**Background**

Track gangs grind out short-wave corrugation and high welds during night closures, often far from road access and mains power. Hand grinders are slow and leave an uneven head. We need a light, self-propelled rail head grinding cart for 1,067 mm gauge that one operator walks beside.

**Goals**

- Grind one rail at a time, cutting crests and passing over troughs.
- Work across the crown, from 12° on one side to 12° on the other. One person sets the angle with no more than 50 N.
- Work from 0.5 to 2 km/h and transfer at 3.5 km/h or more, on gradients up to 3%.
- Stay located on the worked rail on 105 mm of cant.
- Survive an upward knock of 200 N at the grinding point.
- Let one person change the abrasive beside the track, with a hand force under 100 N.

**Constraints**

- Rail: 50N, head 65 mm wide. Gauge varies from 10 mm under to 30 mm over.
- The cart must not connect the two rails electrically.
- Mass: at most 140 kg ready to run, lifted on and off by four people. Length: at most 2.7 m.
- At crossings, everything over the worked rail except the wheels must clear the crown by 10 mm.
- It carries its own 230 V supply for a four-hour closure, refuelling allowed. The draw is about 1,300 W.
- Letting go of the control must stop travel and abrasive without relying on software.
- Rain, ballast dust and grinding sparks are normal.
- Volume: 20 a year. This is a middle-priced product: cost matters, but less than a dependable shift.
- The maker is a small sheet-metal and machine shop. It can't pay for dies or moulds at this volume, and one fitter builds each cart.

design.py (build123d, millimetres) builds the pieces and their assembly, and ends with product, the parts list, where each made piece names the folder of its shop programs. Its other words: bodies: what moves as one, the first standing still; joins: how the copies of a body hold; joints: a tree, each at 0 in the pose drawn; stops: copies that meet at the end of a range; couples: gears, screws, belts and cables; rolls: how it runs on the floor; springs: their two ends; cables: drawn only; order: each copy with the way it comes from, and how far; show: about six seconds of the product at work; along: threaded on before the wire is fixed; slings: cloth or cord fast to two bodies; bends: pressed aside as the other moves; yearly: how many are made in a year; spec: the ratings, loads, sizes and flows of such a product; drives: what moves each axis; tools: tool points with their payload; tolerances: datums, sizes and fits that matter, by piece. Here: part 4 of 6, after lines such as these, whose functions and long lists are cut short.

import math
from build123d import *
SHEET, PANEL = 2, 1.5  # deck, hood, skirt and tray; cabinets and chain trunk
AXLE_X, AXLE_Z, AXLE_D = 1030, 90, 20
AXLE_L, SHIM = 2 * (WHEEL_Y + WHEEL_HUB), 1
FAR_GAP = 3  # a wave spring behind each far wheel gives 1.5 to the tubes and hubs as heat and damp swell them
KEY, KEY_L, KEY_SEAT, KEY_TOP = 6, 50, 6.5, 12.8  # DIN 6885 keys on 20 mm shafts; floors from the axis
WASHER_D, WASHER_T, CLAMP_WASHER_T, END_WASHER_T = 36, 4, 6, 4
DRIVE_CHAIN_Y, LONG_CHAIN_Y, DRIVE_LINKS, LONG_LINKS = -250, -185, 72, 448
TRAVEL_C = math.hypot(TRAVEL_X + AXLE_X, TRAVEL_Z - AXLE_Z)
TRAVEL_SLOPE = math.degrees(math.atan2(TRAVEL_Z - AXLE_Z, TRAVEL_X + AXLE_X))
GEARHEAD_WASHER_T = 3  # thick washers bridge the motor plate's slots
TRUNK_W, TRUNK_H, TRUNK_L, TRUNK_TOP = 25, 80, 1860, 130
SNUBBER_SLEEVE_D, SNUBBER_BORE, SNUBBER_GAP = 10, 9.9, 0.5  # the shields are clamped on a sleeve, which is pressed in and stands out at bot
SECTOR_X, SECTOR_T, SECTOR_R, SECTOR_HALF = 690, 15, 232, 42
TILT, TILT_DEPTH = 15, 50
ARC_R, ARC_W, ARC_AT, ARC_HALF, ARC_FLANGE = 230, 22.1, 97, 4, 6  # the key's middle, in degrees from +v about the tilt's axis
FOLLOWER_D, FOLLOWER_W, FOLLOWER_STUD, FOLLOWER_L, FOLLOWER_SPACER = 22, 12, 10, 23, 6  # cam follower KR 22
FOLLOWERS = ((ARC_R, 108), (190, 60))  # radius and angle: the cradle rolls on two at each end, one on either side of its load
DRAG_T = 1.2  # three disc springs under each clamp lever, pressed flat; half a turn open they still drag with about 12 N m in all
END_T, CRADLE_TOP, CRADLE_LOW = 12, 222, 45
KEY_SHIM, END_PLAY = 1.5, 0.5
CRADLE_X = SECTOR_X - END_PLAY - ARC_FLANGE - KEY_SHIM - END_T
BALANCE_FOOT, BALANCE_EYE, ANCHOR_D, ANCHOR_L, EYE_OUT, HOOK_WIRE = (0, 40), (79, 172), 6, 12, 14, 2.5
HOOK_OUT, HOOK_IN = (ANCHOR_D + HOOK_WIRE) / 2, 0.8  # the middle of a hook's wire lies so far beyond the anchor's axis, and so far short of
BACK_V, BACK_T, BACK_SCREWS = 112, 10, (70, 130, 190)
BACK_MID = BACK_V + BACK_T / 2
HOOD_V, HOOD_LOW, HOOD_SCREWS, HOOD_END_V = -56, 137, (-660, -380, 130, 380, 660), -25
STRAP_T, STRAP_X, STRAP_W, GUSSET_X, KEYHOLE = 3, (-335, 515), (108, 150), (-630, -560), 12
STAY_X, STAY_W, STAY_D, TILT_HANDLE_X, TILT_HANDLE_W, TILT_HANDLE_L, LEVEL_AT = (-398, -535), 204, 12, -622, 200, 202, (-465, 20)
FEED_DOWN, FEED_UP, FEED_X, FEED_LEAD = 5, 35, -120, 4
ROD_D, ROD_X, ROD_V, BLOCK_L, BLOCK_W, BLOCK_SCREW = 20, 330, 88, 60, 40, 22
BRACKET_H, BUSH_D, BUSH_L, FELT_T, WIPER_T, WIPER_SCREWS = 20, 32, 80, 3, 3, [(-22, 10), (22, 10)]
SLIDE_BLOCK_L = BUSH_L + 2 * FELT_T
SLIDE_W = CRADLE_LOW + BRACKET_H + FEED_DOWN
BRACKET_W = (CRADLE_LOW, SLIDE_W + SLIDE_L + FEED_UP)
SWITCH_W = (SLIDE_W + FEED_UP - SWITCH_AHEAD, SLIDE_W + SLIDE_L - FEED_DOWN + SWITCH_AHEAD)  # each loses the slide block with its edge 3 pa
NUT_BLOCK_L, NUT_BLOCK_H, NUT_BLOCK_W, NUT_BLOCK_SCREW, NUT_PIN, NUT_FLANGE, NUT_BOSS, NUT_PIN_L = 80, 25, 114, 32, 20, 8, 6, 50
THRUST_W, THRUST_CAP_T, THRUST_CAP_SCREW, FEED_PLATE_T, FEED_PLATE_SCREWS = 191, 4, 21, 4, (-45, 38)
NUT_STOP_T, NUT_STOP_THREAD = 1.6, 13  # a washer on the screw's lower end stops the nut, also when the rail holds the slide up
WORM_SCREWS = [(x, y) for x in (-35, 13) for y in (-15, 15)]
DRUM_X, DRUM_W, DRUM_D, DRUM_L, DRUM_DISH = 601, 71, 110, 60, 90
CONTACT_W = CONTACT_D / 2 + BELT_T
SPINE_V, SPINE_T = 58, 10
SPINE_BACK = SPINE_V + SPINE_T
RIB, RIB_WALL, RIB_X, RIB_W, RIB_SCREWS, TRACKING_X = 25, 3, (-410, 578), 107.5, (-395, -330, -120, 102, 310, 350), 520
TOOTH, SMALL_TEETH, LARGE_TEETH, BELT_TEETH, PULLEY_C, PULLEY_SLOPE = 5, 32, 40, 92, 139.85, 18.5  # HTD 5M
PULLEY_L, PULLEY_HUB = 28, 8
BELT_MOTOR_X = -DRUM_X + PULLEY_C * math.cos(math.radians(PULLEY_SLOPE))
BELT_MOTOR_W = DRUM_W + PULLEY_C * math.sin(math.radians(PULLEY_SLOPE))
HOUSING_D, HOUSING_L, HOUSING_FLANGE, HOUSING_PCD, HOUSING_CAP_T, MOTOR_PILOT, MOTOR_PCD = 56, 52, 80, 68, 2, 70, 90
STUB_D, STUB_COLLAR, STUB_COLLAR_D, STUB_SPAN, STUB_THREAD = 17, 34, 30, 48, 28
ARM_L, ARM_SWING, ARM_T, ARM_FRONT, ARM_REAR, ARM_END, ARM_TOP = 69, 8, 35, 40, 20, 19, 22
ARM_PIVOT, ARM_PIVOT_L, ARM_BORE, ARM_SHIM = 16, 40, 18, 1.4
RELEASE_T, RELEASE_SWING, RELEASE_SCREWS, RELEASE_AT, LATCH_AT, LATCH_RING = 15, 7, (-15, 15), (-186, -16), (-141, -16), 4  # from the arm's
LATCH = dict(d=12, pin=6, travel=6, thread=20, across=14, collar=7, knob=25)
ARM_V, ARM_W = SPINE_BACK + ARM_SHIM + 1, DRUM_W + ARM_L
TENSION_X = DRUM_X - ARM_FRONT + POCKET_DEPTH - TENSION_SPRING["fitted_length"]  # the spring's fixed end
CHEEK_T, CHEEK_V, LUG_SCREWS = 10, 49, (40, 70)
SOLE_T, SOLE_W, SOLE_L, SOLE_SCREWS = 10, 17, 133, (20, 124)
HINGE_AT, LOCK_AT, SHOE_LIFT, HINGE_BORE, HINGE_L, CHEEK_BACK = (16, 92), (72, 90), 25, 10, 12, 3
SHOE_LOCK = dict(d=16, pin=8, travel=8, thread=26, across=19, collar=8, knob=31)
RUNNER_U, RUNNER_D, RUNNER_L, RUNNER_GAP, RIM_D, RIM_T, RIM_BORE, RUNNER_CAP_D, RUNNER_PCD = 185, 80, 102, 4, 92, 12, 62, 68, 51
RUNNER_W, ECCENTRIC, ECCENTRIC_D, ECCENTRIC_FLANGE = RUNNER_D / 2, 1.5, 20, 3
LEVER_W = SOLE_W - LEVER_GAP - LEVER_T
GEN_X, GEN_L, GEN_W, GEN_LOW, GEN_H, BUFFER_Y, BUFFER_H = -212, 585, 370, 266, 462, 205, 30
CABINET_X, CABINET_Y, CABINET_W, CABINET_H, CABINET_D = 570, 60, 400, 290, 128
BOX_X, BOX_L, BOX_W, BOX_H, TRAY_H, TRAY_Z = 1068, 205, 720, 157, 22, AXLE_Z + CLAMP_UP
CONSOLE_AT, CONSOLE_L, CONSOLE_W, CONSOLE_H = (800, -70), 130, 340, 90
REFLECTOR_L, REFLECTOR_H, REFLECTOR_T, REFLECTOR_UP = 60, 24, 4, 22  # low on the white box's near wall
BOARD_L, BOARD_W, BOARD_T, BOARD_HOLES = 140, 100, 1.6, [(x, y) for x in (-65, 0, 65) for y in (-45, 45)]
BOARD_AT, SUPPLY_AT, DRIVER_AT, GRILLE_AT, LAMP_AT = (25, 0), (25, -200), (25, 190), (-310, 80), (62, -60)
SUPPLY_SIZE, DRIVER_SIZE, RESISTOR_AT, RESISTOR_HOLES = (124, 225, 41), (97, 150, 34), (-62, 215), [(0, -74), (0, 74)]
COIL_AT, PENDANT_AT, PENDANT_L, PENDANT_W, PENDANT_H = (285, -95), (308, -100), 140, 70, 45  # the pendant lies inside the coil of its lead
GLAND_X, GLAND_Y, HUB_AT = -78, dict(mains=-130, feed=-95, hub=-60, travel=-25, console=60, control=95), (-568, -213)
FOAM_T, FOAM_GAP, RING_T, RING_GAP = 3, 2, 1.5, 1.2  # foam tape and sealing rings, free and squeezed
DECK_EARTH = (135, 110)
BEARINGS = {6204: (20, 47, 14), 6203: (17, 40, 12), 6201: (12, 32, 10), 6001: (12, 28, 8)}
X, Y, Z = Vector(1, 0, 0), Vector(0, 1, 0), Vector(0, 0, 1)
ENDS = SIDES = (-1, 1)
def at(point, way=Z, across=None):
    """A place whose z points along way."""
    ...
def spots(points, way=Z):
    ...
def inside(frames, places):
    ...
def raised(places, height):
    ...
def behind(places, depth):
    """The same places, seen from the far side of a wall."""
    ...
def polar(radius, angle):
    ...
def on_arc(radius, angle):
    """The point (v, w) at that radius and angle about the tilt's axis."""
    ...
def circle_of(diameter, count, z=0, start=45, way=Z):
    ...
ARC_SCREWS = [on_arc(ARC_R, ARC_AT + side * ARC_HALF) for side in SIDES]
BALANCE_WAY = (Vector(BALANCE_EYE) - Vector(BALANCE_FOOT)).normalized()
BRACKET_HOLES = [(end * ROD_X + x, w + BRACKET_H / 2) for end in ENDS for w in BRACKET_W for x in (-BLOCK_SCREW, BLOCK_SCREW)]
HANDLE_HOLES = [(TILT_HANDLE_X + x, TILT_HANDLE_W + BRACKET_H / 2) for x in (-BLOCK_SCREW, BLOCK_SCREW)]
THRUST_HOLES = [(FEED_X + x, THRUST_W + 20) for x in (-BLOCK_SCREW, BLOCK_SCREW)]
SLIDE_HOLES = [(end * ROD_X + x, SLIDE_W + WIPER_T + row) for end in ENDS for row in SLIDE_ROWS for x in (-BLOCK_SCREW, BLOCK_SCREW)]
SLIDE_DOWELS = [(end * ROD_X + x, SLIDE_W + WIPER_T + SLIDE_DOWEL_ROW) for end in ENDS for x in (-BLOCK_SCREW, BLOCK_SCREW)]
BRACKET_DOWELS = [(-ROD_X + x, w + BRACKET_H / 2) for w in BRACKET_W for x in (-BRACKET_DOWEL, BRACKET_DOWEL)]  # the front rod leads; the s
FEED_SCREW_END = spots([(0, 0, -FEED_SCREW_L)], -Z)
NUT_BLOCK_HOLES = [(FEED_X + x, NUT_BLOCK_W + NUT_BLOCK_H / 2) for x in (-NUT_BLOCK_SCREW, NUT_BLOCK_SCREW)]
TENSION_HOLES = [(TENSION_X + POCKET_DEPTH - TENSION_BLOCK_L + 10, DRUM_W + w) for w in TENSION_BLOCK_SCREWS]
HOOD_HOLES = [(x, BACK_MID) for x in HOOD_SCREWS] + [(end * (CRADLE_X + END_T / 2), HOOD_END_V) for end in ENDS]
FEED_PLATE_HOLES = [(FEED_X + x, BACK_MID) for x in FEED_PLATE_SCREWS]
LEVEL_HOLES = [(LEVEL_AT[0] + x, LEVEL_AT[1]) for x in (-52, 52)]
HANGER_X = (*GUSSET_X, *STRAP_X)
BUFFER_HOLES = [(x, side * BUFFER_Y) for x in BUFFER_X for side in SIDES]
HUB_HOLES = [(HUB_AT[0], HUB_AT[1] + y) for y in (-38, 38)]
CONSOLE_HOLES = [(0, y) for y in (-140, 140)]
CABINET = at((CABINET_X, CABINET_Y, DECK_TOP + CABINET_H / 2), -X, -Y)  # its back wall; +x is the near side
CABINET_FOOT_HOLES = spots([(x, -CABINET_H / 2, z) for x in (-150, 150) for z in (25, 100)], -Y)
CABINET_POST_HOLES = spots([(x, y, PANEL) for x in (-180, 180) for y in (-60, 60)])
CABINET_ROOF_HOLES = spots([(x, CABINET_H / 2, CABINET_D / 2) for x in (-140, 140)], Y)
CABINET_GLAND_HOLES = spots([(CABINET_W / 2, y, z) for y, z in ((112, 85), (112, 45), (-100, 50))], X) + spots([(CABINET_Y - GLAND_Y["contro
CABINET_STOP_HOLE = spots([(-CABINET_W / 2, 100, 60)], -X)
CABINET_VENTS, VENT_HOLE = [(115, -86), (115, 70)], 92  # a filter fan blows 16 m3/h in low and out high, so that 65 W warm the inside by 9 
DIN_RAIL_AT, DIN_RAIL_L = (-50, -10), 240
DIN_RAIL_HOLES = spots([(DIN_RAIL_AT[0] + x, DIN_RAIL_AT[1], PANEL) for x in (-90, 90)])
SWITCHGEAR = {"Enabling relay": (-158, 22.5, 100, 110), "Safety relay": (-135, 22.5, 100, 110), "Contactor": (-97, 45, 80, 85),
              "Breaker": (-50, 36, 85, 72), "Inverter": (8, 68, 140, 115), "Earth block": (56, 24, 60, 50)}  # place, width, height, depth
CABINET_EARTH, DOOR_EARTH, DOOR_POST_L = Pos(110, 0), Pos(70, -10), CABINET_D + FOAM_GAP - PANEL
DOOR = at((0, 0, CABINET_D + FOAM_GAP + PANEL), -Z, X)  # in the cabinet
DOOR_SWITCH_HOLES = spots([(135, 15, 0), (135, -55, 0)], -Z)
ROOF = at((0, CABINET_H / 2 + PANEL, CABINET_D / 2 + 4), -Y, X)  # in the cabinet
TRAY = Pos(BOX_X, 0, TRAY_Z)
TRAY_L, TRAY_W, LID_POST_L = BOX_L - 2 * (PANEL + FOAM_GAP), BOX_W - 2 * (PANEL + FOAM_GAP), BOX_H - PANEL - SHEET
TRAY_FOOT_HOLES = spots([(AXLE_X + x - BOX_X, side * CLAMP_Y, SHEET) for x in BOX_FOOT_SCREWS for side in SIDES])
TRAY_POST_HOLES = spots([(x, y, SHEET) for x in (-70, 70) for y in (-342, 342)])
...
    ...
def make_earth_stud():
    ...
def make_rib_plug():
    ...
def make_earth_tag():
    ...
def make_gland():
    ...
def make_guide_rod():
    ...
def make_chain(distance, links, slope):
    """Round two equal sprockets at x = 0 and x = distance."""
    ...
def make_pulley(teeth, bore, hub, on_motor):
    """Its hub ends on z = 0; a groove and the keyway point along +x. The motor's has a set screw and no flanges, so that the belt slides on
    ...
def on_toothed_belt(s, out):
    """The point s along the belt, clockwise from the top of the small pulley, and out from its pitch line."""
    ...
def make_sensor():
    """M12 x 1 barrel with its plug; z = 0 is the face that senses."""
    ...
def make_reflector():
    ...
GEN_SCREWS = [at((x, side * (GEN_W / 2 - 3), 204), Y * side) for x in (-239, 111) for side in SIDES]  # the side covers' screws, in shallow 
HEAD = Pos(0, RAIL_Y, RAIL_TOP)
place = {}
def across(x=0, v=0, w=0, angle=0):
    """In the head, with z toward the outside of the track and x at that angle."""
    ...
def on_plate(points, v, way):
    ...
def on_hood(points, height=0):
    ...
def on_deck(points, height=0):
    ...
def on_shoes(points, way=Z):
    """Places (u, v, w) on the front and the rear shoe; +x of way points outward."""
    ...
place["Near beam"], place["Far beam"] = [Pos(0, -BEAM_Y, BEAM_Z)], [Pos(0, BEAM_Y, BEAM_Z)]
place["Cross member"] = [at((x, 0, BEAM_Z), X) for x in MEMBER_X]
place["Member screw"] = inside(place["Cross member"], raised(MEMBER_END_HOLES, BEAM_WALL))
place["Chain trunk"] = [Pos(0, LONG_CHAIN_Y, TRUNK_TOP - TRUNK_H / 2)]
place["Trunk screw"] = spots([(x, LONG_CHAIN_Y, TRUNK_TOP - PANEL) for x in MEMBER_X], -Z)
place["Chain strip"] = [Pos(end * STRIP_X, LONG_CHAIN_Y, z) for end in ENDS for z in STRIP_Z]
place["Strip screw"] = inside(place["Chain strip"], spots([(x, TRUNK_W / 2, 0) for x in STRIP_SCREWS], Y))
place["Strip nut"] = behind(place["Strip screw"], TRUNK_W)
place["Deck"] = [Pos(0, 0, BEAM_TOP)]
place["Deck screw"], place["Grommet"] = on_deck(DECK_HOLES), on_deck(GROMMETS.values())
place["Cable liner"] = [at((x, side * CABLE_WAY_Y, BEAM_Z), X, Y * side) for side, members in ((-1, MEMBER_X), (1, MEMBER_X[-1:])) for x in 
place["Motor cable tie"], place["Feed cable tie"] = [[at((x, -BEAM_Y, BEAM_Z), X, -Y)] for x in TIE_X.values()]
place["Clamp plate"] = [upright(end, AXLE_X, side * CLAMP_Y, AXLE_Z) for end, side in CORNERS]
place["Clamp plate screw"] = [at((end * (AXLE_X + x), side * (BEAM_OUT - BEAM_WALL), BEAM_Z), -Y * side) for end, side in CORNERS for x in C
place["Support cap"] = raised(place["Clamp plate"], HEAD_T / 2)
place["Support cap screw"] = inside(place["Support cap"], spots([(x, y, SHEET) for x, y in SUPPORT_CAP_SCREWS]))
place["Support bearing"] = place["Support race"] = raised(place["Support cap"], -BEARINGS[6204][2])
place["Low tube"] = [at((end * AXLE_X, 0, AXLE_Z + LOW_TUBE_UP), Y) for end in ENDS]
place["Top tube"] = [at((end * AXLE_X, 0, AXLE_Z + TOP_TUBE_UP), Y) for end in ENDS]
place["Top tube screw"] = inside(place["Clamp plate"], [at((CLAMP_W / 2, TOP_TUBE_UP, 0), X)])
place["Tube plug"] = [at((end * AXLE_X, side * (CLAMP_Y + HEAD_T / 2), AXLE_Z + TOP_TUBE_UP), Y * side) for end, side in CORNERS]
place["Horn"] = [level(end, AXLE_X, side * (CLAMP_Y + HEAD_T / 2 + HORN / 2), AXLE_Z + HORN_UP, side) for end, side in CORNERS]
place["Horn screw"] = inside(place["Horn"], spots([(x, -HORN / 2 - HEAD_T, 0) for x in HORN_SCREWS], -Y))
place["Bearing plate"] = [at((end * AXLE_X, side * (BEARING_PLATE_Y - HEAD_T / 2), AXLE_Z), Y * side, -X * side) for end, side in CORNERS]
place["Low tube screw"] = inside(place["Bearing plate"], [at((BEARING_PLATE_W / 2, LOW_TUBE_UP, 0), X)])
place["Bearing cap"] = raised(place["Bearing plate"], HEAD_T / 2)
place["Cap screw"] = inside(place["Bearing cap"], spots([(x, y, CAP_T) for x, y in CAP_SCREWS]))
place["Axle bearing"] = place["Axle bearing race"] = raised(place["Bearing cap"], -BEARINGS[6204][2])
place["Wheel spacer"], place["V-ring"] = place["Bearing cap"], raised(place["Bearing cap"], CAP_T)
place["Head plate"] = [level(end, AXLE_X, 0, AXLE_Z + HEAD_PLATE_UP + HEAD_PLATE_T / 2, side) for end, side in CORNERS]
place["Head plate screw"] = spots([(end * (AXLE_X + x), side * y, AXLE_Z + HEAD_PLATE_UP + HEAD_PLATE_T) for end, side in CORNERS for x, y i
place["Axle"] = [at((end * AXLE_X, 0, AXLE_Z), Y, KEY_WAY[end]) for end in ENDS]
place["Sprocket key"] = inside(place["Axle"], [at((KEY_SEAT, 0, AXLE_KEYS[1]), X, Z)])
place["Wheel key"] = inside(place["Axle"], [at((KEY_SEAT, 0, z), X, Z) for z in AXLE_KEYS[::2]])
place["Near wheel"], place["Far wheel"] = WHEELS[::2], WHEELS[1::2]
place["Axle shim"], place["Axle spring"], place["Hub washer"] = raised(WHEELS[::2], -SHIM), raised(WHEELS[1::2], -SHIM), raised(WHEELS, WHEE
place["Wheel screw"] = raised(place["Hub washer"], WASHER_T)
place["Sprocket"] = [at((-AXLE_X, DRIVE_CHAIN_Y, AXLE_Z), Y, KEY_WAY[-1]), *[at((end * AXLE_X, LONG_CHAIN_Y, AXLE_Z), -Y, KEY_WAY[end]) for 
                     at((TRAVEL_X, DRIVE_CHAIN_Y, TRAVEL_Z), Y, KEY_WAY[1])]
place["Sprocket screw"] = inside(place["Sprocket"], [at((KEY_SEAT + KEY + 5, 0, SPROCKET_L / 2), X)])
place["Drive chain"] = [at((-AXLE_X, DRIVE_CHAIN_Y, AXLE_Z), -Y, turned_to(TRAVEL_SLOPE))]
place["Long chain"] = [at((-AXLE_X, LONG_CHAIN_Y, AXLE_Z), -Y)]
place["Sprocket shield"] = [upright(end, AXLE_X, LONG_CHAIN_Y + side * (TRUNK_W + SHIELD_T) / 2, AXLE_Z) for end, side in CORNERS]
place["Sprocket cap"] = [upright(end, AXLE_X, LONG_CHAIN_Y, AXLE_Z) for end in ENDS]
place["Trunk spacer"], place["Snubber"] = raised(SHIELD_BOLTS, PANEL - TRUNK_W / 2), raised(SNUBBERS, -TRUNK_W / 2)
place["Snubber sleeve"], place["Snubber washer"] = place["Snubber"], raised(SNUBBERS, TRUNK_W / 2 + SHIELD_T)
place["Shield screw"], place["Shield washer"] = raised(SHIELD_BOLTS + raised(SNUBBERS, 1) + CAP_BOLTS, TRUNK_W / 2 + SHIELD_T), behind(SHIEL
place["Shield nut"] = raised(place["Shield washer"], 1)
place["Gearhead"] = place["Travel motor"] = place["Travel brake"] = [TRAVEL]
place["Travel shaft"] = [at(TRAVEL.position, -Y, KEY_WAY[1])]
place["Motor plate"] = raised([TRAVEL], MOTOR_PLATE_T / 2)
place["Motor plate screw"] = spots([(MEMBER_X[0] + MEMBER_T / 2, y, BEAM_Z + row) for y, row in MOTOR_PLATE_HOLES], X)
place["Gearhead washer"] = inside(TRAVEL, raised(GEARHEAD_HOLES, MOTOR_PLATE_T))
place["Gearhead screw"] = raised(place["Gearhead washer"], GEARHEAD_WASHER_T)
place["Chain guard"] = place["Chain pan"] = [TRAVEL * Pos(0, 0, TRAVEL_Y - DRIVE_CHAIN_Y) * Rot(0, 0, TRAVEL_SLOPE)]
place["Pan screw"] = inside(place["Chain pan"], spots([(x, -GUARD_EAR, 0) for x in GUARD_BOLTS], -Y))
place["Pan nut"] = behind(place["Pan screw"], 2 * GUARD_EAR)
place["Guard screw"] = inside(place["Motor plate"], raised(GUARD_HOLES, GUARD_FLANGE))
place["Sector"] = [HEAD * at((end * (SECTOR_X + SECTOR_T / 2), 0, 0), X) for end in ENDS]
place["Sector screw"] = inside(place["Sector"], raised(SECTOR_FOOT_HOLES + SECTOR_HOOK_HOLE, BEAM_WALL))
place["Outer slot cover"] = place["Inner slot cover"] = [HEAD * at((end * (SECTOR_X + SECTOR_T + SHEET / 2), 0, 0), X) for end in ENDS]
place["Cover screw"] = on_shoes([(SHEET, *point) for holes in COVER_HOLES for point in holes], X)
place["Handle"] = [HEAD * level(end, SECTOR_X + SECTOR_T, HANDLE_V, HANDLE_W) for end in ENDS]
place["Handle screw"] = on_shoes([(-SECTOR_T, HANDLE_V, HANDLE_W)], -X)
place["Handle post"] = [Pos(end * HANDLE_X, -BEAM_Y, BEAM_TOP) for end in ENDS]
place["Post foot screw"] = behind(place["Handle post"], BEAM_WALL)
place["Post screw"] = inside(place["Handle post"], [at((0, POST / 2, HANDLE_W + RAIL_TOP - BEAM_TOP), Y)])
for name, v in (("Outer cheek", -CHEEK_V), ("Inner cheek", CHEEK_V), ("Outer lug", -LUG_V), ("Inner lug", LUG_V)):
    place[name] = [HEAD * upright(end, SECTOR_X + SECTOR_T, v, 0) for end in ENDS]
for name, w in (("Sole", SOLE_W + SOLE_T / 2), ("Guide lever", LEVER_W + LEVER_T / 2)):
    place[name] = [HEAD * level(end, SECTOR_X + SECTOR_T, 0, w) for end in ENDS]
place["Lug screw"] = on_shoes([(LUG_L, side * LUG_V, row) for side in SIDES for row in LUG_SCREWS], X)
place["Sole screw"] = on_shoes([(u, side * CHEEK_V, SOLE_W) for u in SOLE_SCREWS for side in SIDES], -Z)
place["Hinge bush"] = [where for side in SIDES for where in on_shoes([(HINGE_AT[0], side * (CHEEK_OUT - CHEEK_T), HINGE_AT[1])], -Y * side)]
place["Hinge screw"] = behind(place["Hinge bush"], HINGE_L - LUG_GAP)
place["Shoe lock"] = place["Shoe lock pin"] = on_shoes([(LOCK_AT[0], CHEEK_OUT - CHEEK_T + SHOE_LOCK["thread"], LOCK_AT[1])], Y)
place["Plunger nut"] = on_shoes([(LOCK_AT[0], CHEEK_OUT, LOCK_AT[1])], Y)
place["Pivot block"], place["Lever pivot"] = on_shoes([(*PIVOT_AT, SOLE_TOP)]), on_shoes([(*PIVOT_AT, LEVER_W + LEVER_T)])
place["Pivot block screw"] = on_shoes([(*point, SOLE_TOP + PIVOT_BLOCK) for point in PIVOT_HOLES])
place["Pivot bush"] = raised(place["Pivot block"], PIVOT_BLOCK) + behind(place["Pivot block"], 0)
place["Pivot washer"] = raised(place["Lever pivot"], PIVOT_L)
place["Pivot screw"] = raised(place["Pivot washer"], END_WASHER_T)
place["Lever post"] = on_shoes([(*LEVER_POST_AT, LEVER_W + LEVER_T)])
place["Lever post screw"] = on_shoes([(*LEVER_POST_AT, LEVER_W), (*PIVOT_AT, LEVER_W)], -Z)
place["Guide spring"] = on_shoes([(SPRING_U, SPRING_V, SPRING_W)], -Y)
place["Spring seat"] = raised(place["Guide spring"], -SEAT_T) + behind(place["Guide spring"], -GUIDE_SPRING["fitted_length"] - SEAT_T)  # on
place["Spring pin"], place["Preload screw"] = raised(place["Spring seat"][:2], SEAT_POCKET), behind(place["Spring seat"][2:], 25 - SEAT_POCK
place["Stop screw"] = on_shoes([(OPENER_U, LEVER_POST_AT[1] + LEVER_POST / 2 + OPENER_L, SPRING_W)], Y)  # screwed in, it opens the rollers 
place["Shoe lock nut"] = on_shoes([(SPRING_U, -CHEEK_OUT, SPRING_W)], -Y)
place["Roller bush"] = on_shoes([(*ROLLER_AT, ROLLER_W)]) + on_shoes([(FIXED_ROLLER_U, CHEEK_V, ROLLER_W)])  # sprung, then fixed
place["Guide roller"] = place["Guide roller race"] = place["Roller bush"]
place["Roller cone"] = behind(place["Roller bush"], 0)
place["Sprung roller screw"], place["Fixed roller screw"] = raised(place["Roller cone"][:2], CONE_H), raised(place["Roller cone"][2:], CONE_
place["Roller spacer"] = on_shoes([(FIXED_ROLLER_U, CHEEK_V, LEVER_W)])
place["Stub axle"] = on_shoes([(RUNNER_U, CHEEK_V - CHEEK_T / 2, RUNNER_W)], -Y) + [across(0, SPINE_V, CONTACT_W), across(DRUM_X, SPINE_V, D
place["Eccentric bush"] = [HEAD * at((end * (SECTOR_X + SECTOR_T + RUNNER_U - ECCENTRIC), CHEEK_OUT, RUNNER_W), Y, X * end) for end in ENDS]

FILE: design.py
place["Stub washer"] = behind(place["Stub axle"][2:3], SPINE_T)
place["Stub nut"] = behind(place["Stub axle"][:2], CHEEK_T + ECCENTRIC_FLANGE) + raised(place["Stub washer"], 2.5)
place["Inner stub bearing"] = place["Inner stub race"] = raised(place["Stub axle"], STUB_COLLAR)
place["Stub spacer"] = raised(place["Inner stub bearing"], BEARINGS[6203][2])
place["Outer stub bearing"] = place["Outer stub race"] = raised(place["Stub axle"], STUB_COLLAR + STUB_SPAN - BEARINGS[6203][2])
place["Stub end washer"] = raised(place["Stub axle"], STUB_COLLAR + STUB_SPAN)
place["Stub screw"] = raised(place["Stub end washer"], END_WASHER_T)
place["Runner"] = raised(place["Stub axle"][:2], RUNNER_GAP)
place["Runner rim"], place["Runner cap"] = raised(place["Runner"], RUNNER_L - RIM_T), raised(place["Runner"], RUNNER_L)
place["Runner screw"] = inside(place["Runner cap"], circle_of(RUNNER_PCD, 3, SHEET))
place["Limit switch"] = on_plate([(-ROD_X, w) for w in SWITCH_W], BACK_V - 2, Y)
place["Sensor nut"] = raised(place["Limit switch"], BACK_T + 2)

# ---- Cradle
TILT_AXIS, KEY_X = HEAD * Pos(0, 0, -TILT_DEPTH), CRADLE_X + END_T + KEY_SHIM
place["Arc key"] = [TILT_AXIS * at((-KEY_X, 0, 0), -X, -Y) * Rot(0, 0, 180 - 2 * ARC_AT), TILT_AXIS * at((KEY_X, 0, 0), X)]
place["Key shim"] = [TILT_AXIS * at((end * (KEY_X - KEY_SHIM / 2), 0, 0), X) * Rot(0, 0, ARC_AT - 90) for end in ENDS]
place["Clamp washer"] = on_shoes([(SHEET, *on_arc(ARC_R, ARC_AT))], X)
place["Drag spring"] = raised(place["Clamp washer"], CLAMP_WASHER_T)
place["Clamp lever"] = [at(where.position, X * end, Vector(0, *polar(1, 205))) for end, where in zip(ENDS, raised(place["Drag spring"], DRAG_T))]
place["Low anchor"] = on_shoes([(-SECTOR_T, *BALANCE_FOOT)], -X)
place["Top anchor"] = [HEAD * at((end * (CRADLE_X + END_T / 2), *BALANCE_EYE), -Vector(0, BALANCE_WAY.X, BALANCE_WAY.Y)) * Rot(0, 0, 90) for end in ENDS]
place["Anchor nut"] = raised(place["Top anchor"], -EYE_OUT)
place["Balance spring"] = []
for hook, eye in zip(raised(place["Low anchor"], ANCHOR_L), place["Top anchor"]):
    pull = (eye.position - hook.position).normalized()
    place["Balance spring"].append(at(hook.position - pull * HOOK_OUT, pull, X.cross(pull)))
place["End plate"] = [HEAD * at((end * (CRADLE_X + END_T / 2), 0, 0), X) for end in ENDS]
place["Arc key screw"] = [HEAD * at((end * CRADLE_X, *point), -X * end) for end in ENDS for point in ARC_SCREWS]
place["End plate screw"] = [HEAD * at((end * (CRADLE_X + END_T), BACK_MID, w), X * end) for end in ENDS for w in BACK_SCREWS]
place["Follower spacer"] = [HEAD * at((end * (CRADLE_X + END_T), *on_arc(*follower)), X * end) for end in ENDS for follower in FOLLOWERS]
place["Follower stud"] = place["Follower roller"] = raised(place["Follower spacer"], FOLLOWER_SPACER)
place["Follower nut"] = behind(place["Follower spacer"], END_T)
place["Back plate"] = [across(v=BACK_MID)]
place["Rod bracket"] = [HEAD * Pos(end * ROD_X, ROD_V, w) for w in BRACKET_W for end in ENDS] + [HEAD * Pos(TILT_HANDLE_X, ROD_V, TILT_HANDLE_W)]
place["Bracket screw"] = on_plate(BRACKET_HOLES + THRUST_HOLES + HANDLE_HOLES, BACK_V + BACK_T, Y)
place["Bracket dowel"], place["Slide dowel"] = on_plate(BRACKET_DOWELS, BACK_V + BACK_T, Y), on_plate(SLIDE_DOWELS, SPINE_V, -Y)
place["Guide rod"], place["Tilt handle"] = place["Rod bracket"][:2], place["Rod bracket"][4:]
place["Rod set screw"] = inside(place["Rod bracket"], [at((ROD_D / 2 + 12, 0, BRACKET_H / 2), X)])
THRUST = HEAD * Pos(FEED_X, ROD_V, THRUST_W)
place["Thrust block"] = place["Thrust bearing"] = place["Thrust race"] = place["Feed screw"] = [THRUST]
place["Thrust nut"], place["Thrust cap"] = raised([THRUST], BEARINGS[6001][2]), behind([THRUST], 0)
place["Thrust cap screw"] = inside(place["Thrust cap"], spots([(side * THRUST_CAP_SCREW, 0, THRUST_CAP_T) for side in SIDES]))
place["Feed stop washer"] = inside(THRUST, FEED_SCREW_END)
place["Feed stop screw"] = raised(place["Feed stop washer"], NUT_STOP_T)
place["Hood"] = [HEAD]
place["Hood screw"], place["Feed plate screw"] = on_hood(HOOD_HOLES), on_hood(FEED_PLATE_HOLES, FEED_PLATE_T)
place["Feed plate"] = on_hood([(FEED_X, ROD_V)])
place["Feed motor"] = place["Feed motor shaft"] = behind(place["Feed plate"], -FEED_PLATE_T)
place["Feed motor screw"] = inside(place["Feed plate"], spots([(x, y, 0) for x, y in WORM_SCREWS], -Z))
place["Inclinometer"], place["Inclinometer screw"], place["Hood top nut"] = on_hood([LEVEL_AT]), on_hood(LEVEL_HOLES, 3), behind(on_hood(LEVEL_HOLES), SHEET)
place["Hood stay"], place["Stay screw"], STAY_ENDS = [on_plate([(x, STAY_W) for x in STAY_X], v, way) for v, way in ((BACK_V, -Y), (BACK_V + BACK_T, Y), (HOOD_V, -Y))]
place["Hood knob"], place["Hood side screw"] = STAY_ENDS[:1], STAY_ENDS[1:]
place["Skirt"], place["Gusset"], place["Strap"] = [across(v=HOOD_V + SHEET)], [across(v=HOOD_V)], [across(x, HOOD_V) for x in STRAP_X]
place["Skirt nut"], place["Hood side nut"] = [on_plate([(x, w) for x in HANGER_X], HOOD_V + SHEET, Y) for w in STRAP_W]
place["Skirt screw"], place["Strap screw"] = [on_plate([(x, w) for x in HANGER_X], HOOD_V - STRAP_T, -Y) for w in STRAP_W]

# ---- Slide and belt unit
SPINDLE_TURN, MOTOR_TURN = [PULLEY_SLOPE + math.degrees(math.atan2(y, x - centre)) for (x, y), centre in ((on_toothed_belt(84.5 * TOOTH, 0), 0), (on_toothed_belt(30.5 * TOOTH, 0), PULLEY_C))]
place["Spine"] = [across(v=SPINE_V + SPINE_T / 2)]
place["Spine rib"], place["Rib screw"] = [HEAD * Pos(0, SPINE_V - RIB / 2, RIB_W)], on_plate([(x, RIB_W) for x in RIB_SCREWS], SPINE_V - RIB_WALL, -Y)

place["Rib plug"] = inside(place["Spine rib"], [at((x, 0, 0), X * end) for x, end in zip(RIB_X, ENDS)])
place["Tracking screw"], place["Tracking nut"] = [on_plate([(TRACKING_X, RIB_W)], v, Y) for v in (SPINE_V + 25, SPINE_BACK)]
place["Slide block"] = [HEAD * Pos(end * ROD_X, ROD_V, SLIDE_W + WIPER_T) for end in ENDS]
place["Ball bush"] = raised(place["Slide block"], FELT_T)
place["Wiper plate"] = inside(place["Slide block"], [at((0, 0, 0), -Z, -X), at((0, 0, SLIDE_BLOCK_L))])
place["Wiper felt"] = raised(place["Wiper plate"], -FELT_T)
place["Wiper screw"] = inside(place["Wiper plate"], spots([(x, y, WIPER_T) for x, y in WIPER_SCREWS]))
place["Spine screw"] = on_plate(SLIDE_HOLES + NUT_BLOCK_HOLES, SPINE_V, -Y)
place["Nut block"] = place["Feed nut"] = [HEAD * Pos(FEED_X, ROD_V, NUT_BLOCK_W)]
place["Nut pin"] = inside(place["Nut block"], spots([(side * NUT_PIN, 0, -NUT_PIN_L) for side in SIDES], -Z))
place["Bellows"], place["Screw cap"] = raised(place["Nut block"], NUT_BLOCK_H), behind(place["Feed nut"], NUT_FLANGE)
place["Idler arm"], place["Idler sleeve"] = [across(DRUM_X, ARM_V, ARM_W)], [across(DRUM_X, ARM_V, DRUM_W)]
place["Arm bush"] = place["Idler arm"] + behind(place["Idler arm"], ARM_T)
place["Arm shim"], place["Arm nut"] = raised(place["Arm bush"], 1), [across(DRUM_X, SPINE_V, ARM_W)]
place["Arm pivot"] = on_plate([(DRUM_X, ARM_W)], SPINE_BACK + ARM_PIVOT_L, Y)
place["Release lever"] = place["Idler arm"]
place["Release screw"] = inside(place["Idler arm"], spots([(ARM_REAR, y, -RELEASE_T / 2) for y in RELEASE_SCREWS], X))
place["Release handle"], place["Latch ring"] = [inside(place["Release lever"], [at((*point, -RELEASE_T), -Z)]) for point in (RELEASE_AT, LATCH_AT)]
place["Latch"] = place["Latch pin"] = raised(place["Latch ring"], LATCH_RING)
place["Tension spring"] = on_plate([(TENSION_X, DRUM_W)], ARM_V + ARM_T / 2, X)
place["Tension block"], place["Tension block screw"] = [HEAD * Pos(TENSION_X, SPINE_BACK, DRUM_W)], on_plate(TENSION_HOLES, SPINE_V, -Y)
place["Spindle housing"], place["Housing cap"] = on_plate([(-DRUM_X, DRUM_W)], SPINE_V, Y), [across(-DRUM_X, SPINE_V, DRUM_W)]
place["Housing screw"] = inside(place["Housing cap"], circle_of(HOUSING_PCD, 4, HOUSING_CAP_T))
place["Spindle"] = place["Small pulley"] = [across(-DRUM_X, SPINE_V, DRUM_W, SPINDLE_TURN)]
place["Spindle bearing"] = place["Spindle race"] = raised(place["Spindle"], -BEARINGS[6204][2])
place["Tail bearing"] = place["Tail race"] = raised(place["Spindle"], 3 - HOUSING_L)
place["Spindle key"] = inside(place["Spindle"], [at((KEY_SEAT, 0, SPINE_V / 2), X, Z)])
place["Drive drum"] = place["Drum washer"] = raised(place["Spindle"], SPINE_V)
place["Drum screw"] = raised(place["Drum washer"], WASHER_T)
place["Belt motor"], place["Belt motor shaft"] = [across(BELT_MOTOR_X, SPINE_BACK, BELT_MOTOR_W)], [across(BELT_MOTOR_X, SPINE_BACK, BELT_MOTOR_W, MOTOR_TURN)]
place["Belt motor screw"] = inside(place["Belt motor"], circle_of(MOTOR_PCD, 4, -8, way=-Z))
place["Nut plate"], place["Large pulley"] = raised(place["Belt motor"], SPINE_T), raised(place["Belt motor shaft"], SPINE_T)
place["Pulley set screw"] = inside(place["Large pulley"], [at((19 / 2 + 2.5 + 8, 0, PULLEY_HUB / 2), X)])
place["Toothed belt"] = [across(-DRUM_X, SPINE_V - (PULLEY_L + PULLEY_HUB) / 2, DRUM_W, PULLEY_SLOPE)]
place["Contact hub"] = place["Contact tyre"] = [across(w=CONTACT_W)]
place["Idler drum"], place["Abrasive belt"] = [across(DRUM_X, 0, DRUM_W)], [across()]

# ---- Generator
GENERATOR_PARTS = ["Generator " + part for part in ("casing", "door", "panel", "frame", "roller", "eye", "engine", "tank", "inverter")]
place.update({name: [Pos(GEN_X, 0, GEN_LOW)] for name in GENERATOR_PARTS})
place["Generator screw"] = inside(place["Generator casing"], GEN_SCREWS)
place["Buffer"], place["Buffer nut"] = on_deck(BUFFER_HOLES), on_deck(BUFFER_HOLES, BUFFER_H + 6)

# ---- Cabinet, white box and console
place["Cabinet"], place["Door"], place["Roof"] = [CABINET], [CABINET * DOOR], [CABINET * ROOF]
place["Cabinet nut"] = inside(CABINET, behind(CABINET_FOOT_HOLES + CABINET_ROOF_HOLES + DIN_RAIL_HOLES, PANEL))
place["Cabinet foot screw"] = inside(CABINET, raised(CABINET_FOOT_HOLES, SHEET))
place["Door post"], place["Door seal"] = inside(CABINET, CABINET_POST_HOLES), raised(place["Door"], PANEL)
place["Door post screw"], place["Door screw"] = behind(place["Door post"], PANEL), raised(place["Door post"], DOOR_POST_L + PANEL)
place["Roof screw"] = inside(CABINET, raised(CABINET_ROOF_HOLES, PANEL))
place["DIN rail"], place["DIN rail screw"] = [CABINET * Pos(*DIN_RAIL_AT, PANEL)], inside(CABINET, raised(DIN_RAIL_HOLES, 1))
place.update({name: [CABINET * Pos(sizes[0], DIN_RAIL_AT[1], PANEL)] for name, sizes in SWITCHGEAR.items()})
for name, holes, sheet in (("Cabinet gland", inside(CABINET, CABINET_GLAND_HOLES), PANEL), ("Tray gland", inside(TRAY, TRAY_GLAND_HOLES), SHEET),
                           ("Console gland", inside(CONSOLE, CONSOLE_GLAND_HOLE), PANEL)):
    place[name + " ring"], place[name], place[name + " nut"] = holes, raised(holes, RING_GAP), behind(holes, sheet)
place["Stop button"] = inside(CABINET, CABINET_STOP_HOLE) + inside(CONSOLE, CONSOLE_STOP_HOLE)
place["Door switch"], place["Console switch"] = inside(place["Door"], DOOR_SWITCH_HOLES), inside(CONSOLE, CONSOLE_KNOB_HOLES)
place["Stop button nut"], place["Door switch nut"], place["Console switch nut"] = [behind(place[name], PANEL) for name in ("Stop button", "Door switch", "Console switch")]
place["Tray"], place["Box lid"], place["Grille"] = [TRAY], [TRAY * LID], [TRAY * GRILLE]
place["Tray screw"], place["Lid post"], place["Lid seal"] = inside(TRAY, TRAY_FOOT_HOLES), inside(TRAY, TRAY_POST_HOLES), raised([TRAY], TRAY_H - 11)
place["Lid post screw"], place["Lid washer"] = behind(place["Lid post"], SHEET), raised(place["Lid post"], LID_POST_L + PANEL)
place["Lid screw"], place["Lid nut"] = raised(place["Lid washer"], 1), inside(place["Grille"], behind(GRILLE_HOLES, PANEL))
place["Grille screw"] = inside(place["Grille"], raised(GRILLE_HOLES, SHEET))
place["Power supply"], place["Travel driver"] = [TRAY * Pos(*SUPPLY_AT, SHEET)], [TRAY * Pos(*DRIVER_AT, SHEET) * Rot(0, 0, 180)]
place["Case screw"] = inside(TRAY * Pos(*SUPPLY_AT), SUPPLY_HOLES) + inside(TRAY * Pos(*DRIVER_AT), DRIVER_HOLES)
place["Brake resistor"] = [TRAY * Pos(*RESISTOR_AT, SHEET)]
place["Resistor screw"] = inside(place["Brake resistor"], spots([(x, y, 2) for x, y in RESISTOR_HOLES]))
place["Tray nut"] = behind(place["Resistor screw"], 2 + SHEET)
place["Control board"], place["Stand-off"] = [TRAY * BOARD], inside(TRAY, STANDOFFS)
place["Board screw"] = inside(place["Control board"], spots([(x, y, BOARD_T) for x, y in BOARD_HOLES]))
place["Filter mat"] = [TRAY * Pos(*TRAY_VENTS, SHEET)] + behind(place["Grille"], PANEL)
EARTHED = {"Cabinet": (CABINET_EARTH, PANEL), "Tray": (TRAY_EARTH, SHEET), "Door": (DOOR_EARTH, PANEL), "Box lid": (LID_EARTH, PANEL), "Deck": (Pos(*DECK_EARTH) * Rot(0, 0, 180), SHEET)}
place["Earth stud"] = [place[name][0] * stud * Pos(0, 0, sheet) for name, (stud, sheet) in EARTHED.items()]  # welded on, and masked when the sheet is coated
place["Earth tag"] = raised(place["Earth stud"], 1)
place["Earth nut"] = raised(place["Earth tag"], 0.8)
place["Lamp ring"] = [TRAY * Pos(*LAMP_AT, BOX_H)]
place["Reflector"] = [TRAY * at((0, -BOX_W / 2, REFLECTOR_UP), -Y)]
place["Lamp"], place["Lamp washer"], place["Lamp nut"] = raised(place["Lamp ring"], RING_GAP), behind(place["Lamp ring"], PANEL), behind(place["Lamp ring"], PANEL + 4)
place["Console"] = [CONSOLE]
place["Console post"] = inside(CONSOLE, spots([(x, y, CONSOLE_H) for x, y in CONSOLE_HOLES], -Z))
place["Console screw"], place["Console foot screw"] = raised(place["Console post"], CONSOLE_H), behind(place["Console post"], SHEET)
place["Filter fan"], place["Exit filter"] = [[CABINET * at((*vent, 0), -Z, -X)] for vent in CABINET_VENTS]
SEALED = {"Cabinet": (CABINET_W, CABINET_H, CABINET_D - 2), "Box lid": (BOX_L, BOX_W, BOX_H - TRAY_H - 1), "Console": (CONSOLE_L, CONSOLE_W, CONSOLE_H - 2)}  # the tray's corners stay open as drains
for name, (length, width, _) in SEALED.items():
    place[name + " sealant"] = inside(place[name], [Pos(x * length / 2, y * width / 2) * Rot(0, 0, 90 * k) for k, (x, y) in enumerate(((1, 1), (-1, 1), (-1, -1), (1, -1)))])
place["Pendant"], place["Pendant button"] = on_deck([PENDANT_AT]), on_deck([(PENDANT_AT[0] + 42, PENDANT_AT[1])], PENDANT_H)
place["Sensor hub"], place["Hub screw"], place["Hub nut"] = on_deck([HUB_AT]), on_deck(HUB_HOLES, 18), behind(on_deck(HUB_HOLES), SHEET)

SCREWS = {  # standard, diameter, length
    "Member screw": ("ISO4762", 6, 16), "Clamp plate screw": ("ISO4762", 8, 20), "Top tube screw": ("ISO4762", 6, 70), "Horn screw": ("ISO4762", 8, 35),
    "Low tube screw": ("ISO4762", 6, 80), "Wheel screw": ("ISO4762", 8, 20), "Motor plate screw": ("ISO4762", 6, 30),
    "Sector screw": ("ISO4762", 6, 16), "Post foot screw": ("ISO4762", 6, 16), "Post screw": ("ISO4762", 6, 45),
    "Stub screw": ("ISO4762", 8, 20), "Shield screw": ("ISO4762", 5, 40), "Arc key screw": ("ISO4762", 6, 25), "Bracket screw": ("ISO4762", 6, 20),
    "Spine screw": ("ISO4762", 6, 20), "Tension block screw": ("ISO4762", 6, 20), "Drum screw": ("ISO4762", 8, 20), "Belt motor screw": ("ISO4762", 6, 25),
    "Stay screw": ("ISO4762", 6, 20), "Feed plate screw": ("ISO4762", 5, 16), "Hub screw": ("ISO4762", 4, 25),
    "Lug screw": ("ISO4762", 5, 50), "Pivot block screw": ("ISO4762", 6, 40), "Pivot screw": ("ISO4762", 8, 16), "Release screw": ("ISO4762", 6, 75),
    "Trunk screw": ("ISO7380", 5, 10), "Deck screw": ("ISO7380", 6, 12), "Cap screw": ("ISO7380", 5, 12), "Head plate screw": ("ISO7380", 5, 12),
    "Guard screw": ("ISO7380", 4, 12), "Handle screw": ("ISO7380", 6, 30), "Pan screw": ("ISO7380", 4, 20), "Sole screw": ("ISO7380", 5, 20),
    "Lever post screw": ("ISO7380", 8, 20), "Support cap screw": ("ISO7380", 4, 12), "Hood side screw": ("ISO7380", 6, 12), "Runner screw": ("ISO7380", 4, 10),
    "End plate screw": ("ISO7380", 5, 25), "Thrust cap screw": ("ISO7380", 4, 12), "Rib screw": ("ISO7380", 5, 12), "Hood screw": ("ISO7380", 5, 10),
    "Inclinometer screw": ("ISO7380", 4, 8), "Skirt screw": ("ISO7380", 5, 8), "Strap screw": ("ISO7380", 5, 10), "Housing screw": ("ISO7380", 5, 20),
    "Cabinet foot screw": ("ISO7380", 4, 8), "Door screw": ("ISO7380", 5, 12), "Door post screw": ("ISO7380", 5, 12), "Roof screw": ("ISO7380", 4, 8),
    "DIN rail screw": ("ISO7380", 4, 6), "Tray screw": ("ISO7380", 5, 12), "Lid screw": ("ISO7380", 5, 12), "Lid post screw": ("ISO7380", 5, 12),
    "Grille screw": ("ISO7380", 4, 8), "Case screw": ("ISO7380", 4, 6), "Board screw": ("ISO7380", 3, 6), "Console screw": ("ISO7380", 5, 12),
    "Console foot screw": ("ISO7380", 5, 12), "Strip screw": ("ISO7380", 4, 35), "Resistor screw": ("ISO7380", 4, 8), "Cover screw": ("ISO7380", 4, 10),
    "Feed stop screw": ("ISO7380", 6, 12),
    "Feed motor screw": ("ISO10642", 4, 8), "Wiper screw": ("ISO10642", 4, 10), "Sprung roller screw": ("ISO10642", 6, 35), "Fixed roller screw": ("ISO10642", 6, 60),
    "Preload screw": ("ISO4017", 8, 25), "Tracking screw": ("ISO4017", 6, 25),
    "Gearhead screw": ("ISO4017", 6, 25),  # a spanner reaches them from the side, behind the chain
    "Sprocket screw": ("ISO4026", 6, 5), "Rod set screw": ("ISO4026", 6, 12), "Pulley set screw": ("ISO4026", 5, 8), "Spring pin": ("ISO4026", 5, 16),
}


def copies(name, piece=None):
    piece = make_screw(*SCREWS[name]) if piece is None else piece
    return [where * piece for where in place[name]]


if __name__ == "__main__":
    assembly = Compound(children=[
        *copies("Near beam", make_near_beam()),  # Near beam
        *copies("Far beam", make_far_beam()),  # Far beam
        *copies("Cross member", make_cross_member()),  # Cross member
        *copies("Chain trunk", make_chain_trunk()),  # Chain trunk
        *copies("Chain strip", make_chain_strip()),  # Chain strip
        *copies("Deck", make_deck()),  # Deck
        *copies("Clamp plate", make_clamp_plate()),  # Clamp plate
        *copies("Support cap", make_support_cap()),  # Support cap
        *copies("Low tube", make_low_tube()),  # Low tube
        *copies("Top tube", make_top_tube()),  # Top tube
        *copies("Horn", make_horn()),  # Horn
        *copies("Bearing plate", make_bearing_plate()),  # Bearing plate
        *copies("Bearing cap", make_bearing_cap()),  # Bearing cap
        *copies("Head plate", make_head_plate()),  # Head plate
        *copies("Axle", make_axle()),  # Axle
        *copies("Near wheel", make_near_wheel()),  # Near wheel
        *copies("Far wheel", make_far_wheel()),  # Far wheel
        *copies("Cable liner", make_cable_liner()),  # Cable liner
        *copies("Sprocket shield", make_sprocket_shield()),  # Sprocket shield
        *copies("Snubber", make_snubber()),  # Snubber
        *copies("Wheel spacer", make_wheel_spacer()),  # Wheel spacer
        *copies("Hub washer", make_hub_washer()),  # Hub washer
        *copies("Motor plate", make_motor_plate()),  # Motor plate
        *copies("Chain guard", make_chain_guard()),  # Chain guard
        *copies("Chain pan", make_chain_pan()),  # Chain pan
        *copies("Sprocket cap", make_sprocket_cap()),  # Sprocket cap
        *copies("Sector", make_sector()),  # Sector
        *copies("Outer slot cover", make_outer_slot_cover()),  # Outer slot cover
        *copies("Inner slot cover", make_inner_slot_cover()),  # Inner slot cover
        *copies("Outer lug", make_outer_lug()),  # Outer lug
        *copies("Inner lug", make_inner_lug()),  # Inner lug
        *copies("Handle", make_handle()),  # Handle
        *copies("Handle post", make_handle_post()),  # Handle post
        *copies("Outer cheek", make_outer_cheek()),  # Outer cheek
        *copies("Inner cheek", make_inner_cheek()),  # Inner cheek
        *copies("Sole", make_sole()),  # Sole
        *copies("Pivot block", make_pivot_block()),  # Pivot block
        *copies("Eccentric bush", make_eccentric_bush()),  # Eccentric bush
        *copies("Guide lever", make_guide_lever()),  # Guide lever
        *copies("Lever pivot", make_lever_pivot()),  # Lever pivot
        *copies("Lever post", make_lever_post()),  # Lever post
        *copies("Guide spring", make_guide_spring()),  # Guide spring
        *copies("Spring seat", make_spring_seat()),  # Spring seat
        *copies("Roller bush", make_roller_bush()),  # Roller bush
        *copies("Roller cone", make_roller_cone()),  # Roller cone
        *copies("Stub axle", make_stub_axle()),  # Stub axle
        *copies("Stub spacer", make_stub_spacer()),  # Stub spacer
        *copies("Runner", make_runner()),  # Runner
        *copies("Runner rim", make_runner_rim()),  # Runner rim
        *copies("Runner cap", make_runner_cap()),  # Runner cap
        *copies("Arc key", make_arc_key()),  # Arc key

        *copies("Key shim", make_key_shim()),  # Key shim
        *copies("Clamp washer", make_clamp_washer()),  # Clamp washer
        *copies("End plate", make_end_plate()),  # End plate
        *copies("Back plate", make_back_plate()),  # Back plate
        *copies("Rod bracket", make_rod_bracket()),  # Rod bracket
        *copies("Guide rod", make_guide_rod()),  # Guide rod
        *copies("Thrust block", make_thrust_block()),  # Thrust block
        *copies("Thrust cap", make_thrust_cap()),  # Thrust cap
        *copies("Hood", make_hood()),  # Hood
        *copies("Feed plate", make_feed_plate()),  # Feed plate
        *copies("Tilt handle", make_tilt_handle()),  # Tilt handle
        *copies("Hood stay", make_hood_stay()),  # Hood stay
        *copies("Skirt", make_skirt()),  # Skirt
        *copies("Gusset", make_gusset()),  # Gusset
        *copies("Strap", make_strap()),  # Strap
        *copies("Spine", make_spine()),  # Spine
        *copies("Spine rib", make_spine_rib()),  # Spine rib
        *copies("Nut plate", make_nut_plate()),  # Nut plate
        *copies("Slide block", make_slide_block()),  # Slide block
        *copies("Wiper plate", make_wiper_plate()),  # Wiper plate
        *copies("Nut block", make_nut_block()),  # Nut block
        *copies("Balance spring", make_balance_spring()),  # Balance spring
        *copies("Idler arm", make_idler_arm()),  # Idler arm
        *copies("Release lever", make_release_lever()),  # Release lever
        *copies("Idler sleeve", make_idler_sleeve()),  # Idler sleeve
        *copies("Tension spring", make_tension_spring()),  # Tension spring
        *copies("Tension block", make_tension_block()),  # Tension block
        *copies("Spindle housing", make_spindle_housing()),  # Spindle housing
        *copies("Housing cap", make_housing_cap()),  # Housing cap
        *copies("Spindle", make_spindle()),  # Spindle
        *copies("Drive drum", make_drive_drum()),  # Drive drum
        *copies("Drum washer", make_hub_washer()),  # Drum washer
        *copies("Idler drum", make_idler_drum()),  # Idler drum
        *copies("Cabinet", make_cabinet()),  # Cabinet
        *copies("Door", make_door()),  # Door
        *copies("Roof", make_roof()),  # Roof
        *copies("Tray", make_tray()),  # Tray
        *copies("Box lid", make_box_lid()),  # Box lid
        *copies("Grille", make_grille()),  # Grille
        *copies("Console", make_console()),  # Console
        *copies("Console post", make_console_post()),  # Console post
        *copies("Door post", make_door_post()),  # Door post
        *copies("Lid post", make_lid_post()),  # Lid post
        *copies("Control board", make_control_board()),  # Control board
        *copies("Shoe lock nut", make_nut(8, 13, 4)),  # Shoe lock nut
        *copies("Arm nut", make_nut(12, 18, 6)),  # Arm nut
        *copies("Plunger nut", make_nut(16, 24, 8)),  # Plunger nut
        *copies("Pan nut", make_nut(4, 7, 3.2, 1.8)),  # Pan nut
        *copies("Follower nut", make_nut(FOLLOWER_STUD, 16, 5)),  # Follower nut
        *copies("Strip nut", make_nut(4, 7, 3.2, 1.8)),  # Strip nut
        *copies("Buffer nut", make_nut(8, 13, 6.8, 2.4)),  # Buffer nut
        *copies("Stub nut", make_nut(12, 18, 10.8, 3.6)),  # Stub nut
        *copies("Thrust nut", make_nut(12, 18, 10.8, 3.6)),  # Thrust nut
        *copies("Sensor nut", make_nut(12, 18, 6)),  # Sensor nut
        *copies("Tracking nut", make_nut(6, 10, 3)),  # Tracking nut
        *copies("Anchor nut", make_nut(6, 10, 3)),  # Anchor nut
        *copies("Earth nut", make_nut(5, 8, 4.7, 1.5)),  # Earth nut
        *copies("Shield nut", make_nut(5, 8, 4.7, 1.5)),  # Shield nut
        *copies("Earth stud", make_earth_stud()),  # Earth stud
        *copies("Rib plug", make_rib_plug()),  # Rib plug
        *copies("Earth tag", make_earth_tag()),  # Earth tag
        *copies("Tube plug", make_tube_plug()),  # Tube plug
        *copies("Filter mat", make_filter_mat()),  # Filter mat
        *copies("Cabinet gland nut", make_nut(20, 26, 6)),  # Cabinet gland nut
        *copies("Tray gland nut", make_nut(20, 26, 6)),  # Tray gland nut
        *copies("Console gland nut", make_nut(20, 26, 6)),  # Console gland nut
        *copies("Lamp nut", make_nut(20, 26, 6)),  # Lamp nut
        *copies("Stop button nut", make_nut(22, 27, 6)),  # Stop button nut
        *copies("Door switch nut", make_nut(22, 27, 6)),  # Door switch nut
        *copies("Console switch nut", make_nut(22, 27, 6)),  # Console switch nut
        *copies("Cabinet nut", make_clinch_nut(4)),  # Cabinet nut
        *copies("Lid nut", make_clinch_nut(4)),  # Lid nut
        *copies("Hood top nut", make_clinch_nut(4)),  # Hood top nut
        *copies("Hub nut", make_clinch_nut(4)),  # Hub nut
        *copies("Tray nut", make_clinch_nut(4)),  # Tray nut
        *copies("Skirt nut", make_clinch_nut(5)),  # Skirt nut
        *copies("Hood side nut", make_clinch_nut(5)),  # Hood side nut
        *copies("Stand-off", make_ring(4.2, 3, 8)),  # Stand-off
        *copies("Pivot washer", make_ring(21, 8.4, END_WASHER_T)),  # Pivot washer
        *copies("Latch ring", make_ring(17, 12.2, LATCH_RING)),  # Latch ring
        *copies("Drag spring", make_ring(16, 8.2, DRAG_T)),  # Drag spring
        *copies("Arm shim", make_ring(22, ARM_PIVOT + 0.1, ARM_SHIM)),  # Arm shim
        *copies("Axle shim", make_ring(28, 20.1, SHIM)),  # Axle shim
        *copies("Axle spring", make_ring(28, 21, FAR_GAP)),  # Axle spring
        *copies("Pivot bush", make_flanged_bush(ARM_PIVOT, 12, 24)),  # Pivot bush
        *copies("Hinge bush", make_flanged_bush(8, 9.5, 15)),  # Hinge bush
        *copies("Arm bush", make_flanged_bush(ARM_PIVOT, 12, 24)),  # Arm bush
        *copies("Shield washer", make_ring(10, 5.3, 1)),  # Shield washer
        *copies("Lid washer", make_ring(10, 5.3, 1)),  # Lid washer
        *copies("Trunk spacer", make_ring(10, 5.3, TRUNK_W - 2 * PANEL)),  # Trunk spacer
        *copies("Snubber sleeve", make_ring(SNUBBER_SLEEVE_D, 5.3, TRUNK_W)),  # Snubber sleeve
        *copies("Snubber washer", make_ring(10, 5.3, 1)),  # Snubber washer
        *copies("Gearhead washer", make_ring(17, 6.4, GEARHEAD_WASHER_T)),  # Gearhead washer
        *copies("Cabinet gland ring", make_ring(26, 20.2, RING_T)),  # Cabinet gland ring
        *copies("Tray gland ring", make_ring(26, 20.2, RING_T)),  # Tray gland ring
        *copies("Console gland ring", make_ring(26, 20.2, RING_T)),  # Console gland ring
        *copies("Lamp ring", make_ring(26, 20.2, RING_T)),  # Lamp ring
        *copies("Lamp washer", make_ring(60, 21, 4)),  # Lamp washer
        *copies("Feed stop washer", make_ring(18, 6.4, NUT_STOP_T)),  # Feed stop washer
        *copies("Reflector", make_reflector()),  # Reflector
        *copies("Door seal", make_foam_frame(CABINET_W, CABINET_H - 1, 10, FOAM_T)),  # Door seal
        *copies("Lid seal", make_foam_frame(TRAY_L + 2 * FOAM_T, TRAY_W + 2 * FOAM_T, FOAM_T, 10)),  # Lid seal
        *copies("Motor cable tie", make_cable_tie(10, 4.5)),  # Motor cable tie
        *copies("Feed cable tie", make_cable_tie(7)),  # Feed cable tie
        *copies("Limit switch", make_sensor()),  # Limit switch
        *copies("Stub washer", make_ring(24, 13, 2.5)),  # Stub washer
        *copies("Stub end washer", make_ring(21, 8.4, END_WASHER_T)),  # Stub end washer
        *copies("Roller spacer", make_ring(16, 6.4, SOLE_W - LEVER_W)),  # Roller spacer
        *copies("Follower spacer", make_ring(18, FOLLOWER_STUD + 0.2, FOLLOWER_SPACER)),  # Follower spacer
        *copies("Follower stud", make_follower_stud()),  # Follower stud
        *copies("Follower roller", make_follower_roller()),  # Follower roller
        *copies("Wiper felt", make_ring(BUSH_D, ROD_D - 0.4, FELT_T)),  # Wiper felt
        *copies("Bracket dowel", make_dowel()),  # Bracket dowel
        *copies("Slide dowel", make_dowel()),  # Slide dowel
        *copies("Low anchor", make_spring_anchor()),  # Low anchor
        *copies("Top anchor", make_spring_eye()),  # Top anchor
        *copies("Bellows", make_bellows()),  # Bellows
        *copies("Screw cap", make_screw_cap()),  # Screw cap
        *copies("Latch", make_plunger_body(**LATCH)),  # Latch
        *copies("Latch pin", make_plunger_pin(False, **LATCH)),  # Latch pin
        *copies("Shoe lock", make_plunger_body(**SHOE_LOCK)),  # Shoe lock
        *copies("Shoe lock pin", make_plunger_pin(True, **SHOE_LOCK)),  # Shoe lock pin
        *copies("Stop screw", make_star_knob()),  # Stop screw
        *copies("Release handle", make_gear_lever(12, 10, 14, 100, 30)),  # Release handle
        *copies("Cabinet sealant", make_corner_seal(SEALED["Cabinet"][2])),  # Cabinet sealant
        *copies("Box lid sealant", make_corner_seal(SEALED["Box lid"][2])),  # Box lid sealant
        *copies("Console sealant", make_corner_seal(SEALED["Console"][2])),  # Console sealant
        *copies("Filter fan", make_filter_vent(36)),  # Filter fan
        *copies("Exit filter", make_filter_vent(12)),  # Exit filter
        *copies("Support bearing", make_outer_ring(6204)),  # Support bearing
        *copies("Support race", make_inner_ring(6204)),  # Support race
        *copies("Axle bearing", make_outer_ring(6204)),  # Axle bearing
        *copies("Axle bearing race", make_inner_ring(6204)),  # Axle bearing race
        *copies("Spindle bearing", make_outer_ring(6204)),  # Spindle bearing
        *copies("Spindle race", make_inner_ring(6204)),  # Spindle race
        *copies("Tail bearing", make_outer_ring(6203)),  # Tail bearing
        *copies("Tail race", make_inner_ring(6203)),  # Tail race
        *copies("Inner stub bearing", make_outer_ring(6203)),  # Inner stub bearing
        *copies("Inner stub race", make_inner_ring(6203)),  # Inner stub race
        *copies("Outer stub bearing", make_outer_ring(6203)),  # Outer stub bearing
        *copies("Outer stub race", make_inner_ring(6203)),  # Outer stub race
        *copies("Guide roller", make_outer_ring(6201)),  # Guide roller
        *copies("Guide roller race", make_inner_ring(6201)),  # Guide roller race
        *copies("Thrust bearing", make_outer_ring(6001)),  # Thrust bearing
        *copies("Thrust race", make_inner_ring(6001)),  # Thrust race
        *copies("Sprocket key", make_key()),  # Sprocket key
        *copies("Wheel key", make_key()),  # Wheel key
        *copies("Spindle key", make_key()),  # Spindle key
        *copies("Hinge screw", make_shoulder_screw(8, HINGE_L, 6, 11)),  # Hinge screw
        *copies("Arm pivot", make_shoulder_screw(ARM_PIVOT, ARM_PIVOT_L, 12, 18)),  # Arm pivot
        *copies("Nut pin", make_shoulder_screw(6, NUT_PIN_L, 5, 9.5)),  # Nut pin
        *copies("Hood knob", make_knob(26, 14, 6, 14)),  # Hood knob
        *copies("Cabinet gland", make_gland()),  # Cabinet gland
        *copies("Tray gland", make_gland()),  # Tray gland
        *copies("Console gland", make_gland()),  # Console gland
        *copies("Drive chain", make_chain(TRAVEL_C, DRIVE_LINKS, TRAVEL_SLOPE)),  # Drive chain
        *copies("Long chain", make_chain(2 * AXLE_X, LONG_LINKS, 0)),  # Long chain
        *copies("Small pulley", make_pulley(SMALL_TEETH, AXLE_D, 28, False)),  # Small pulley
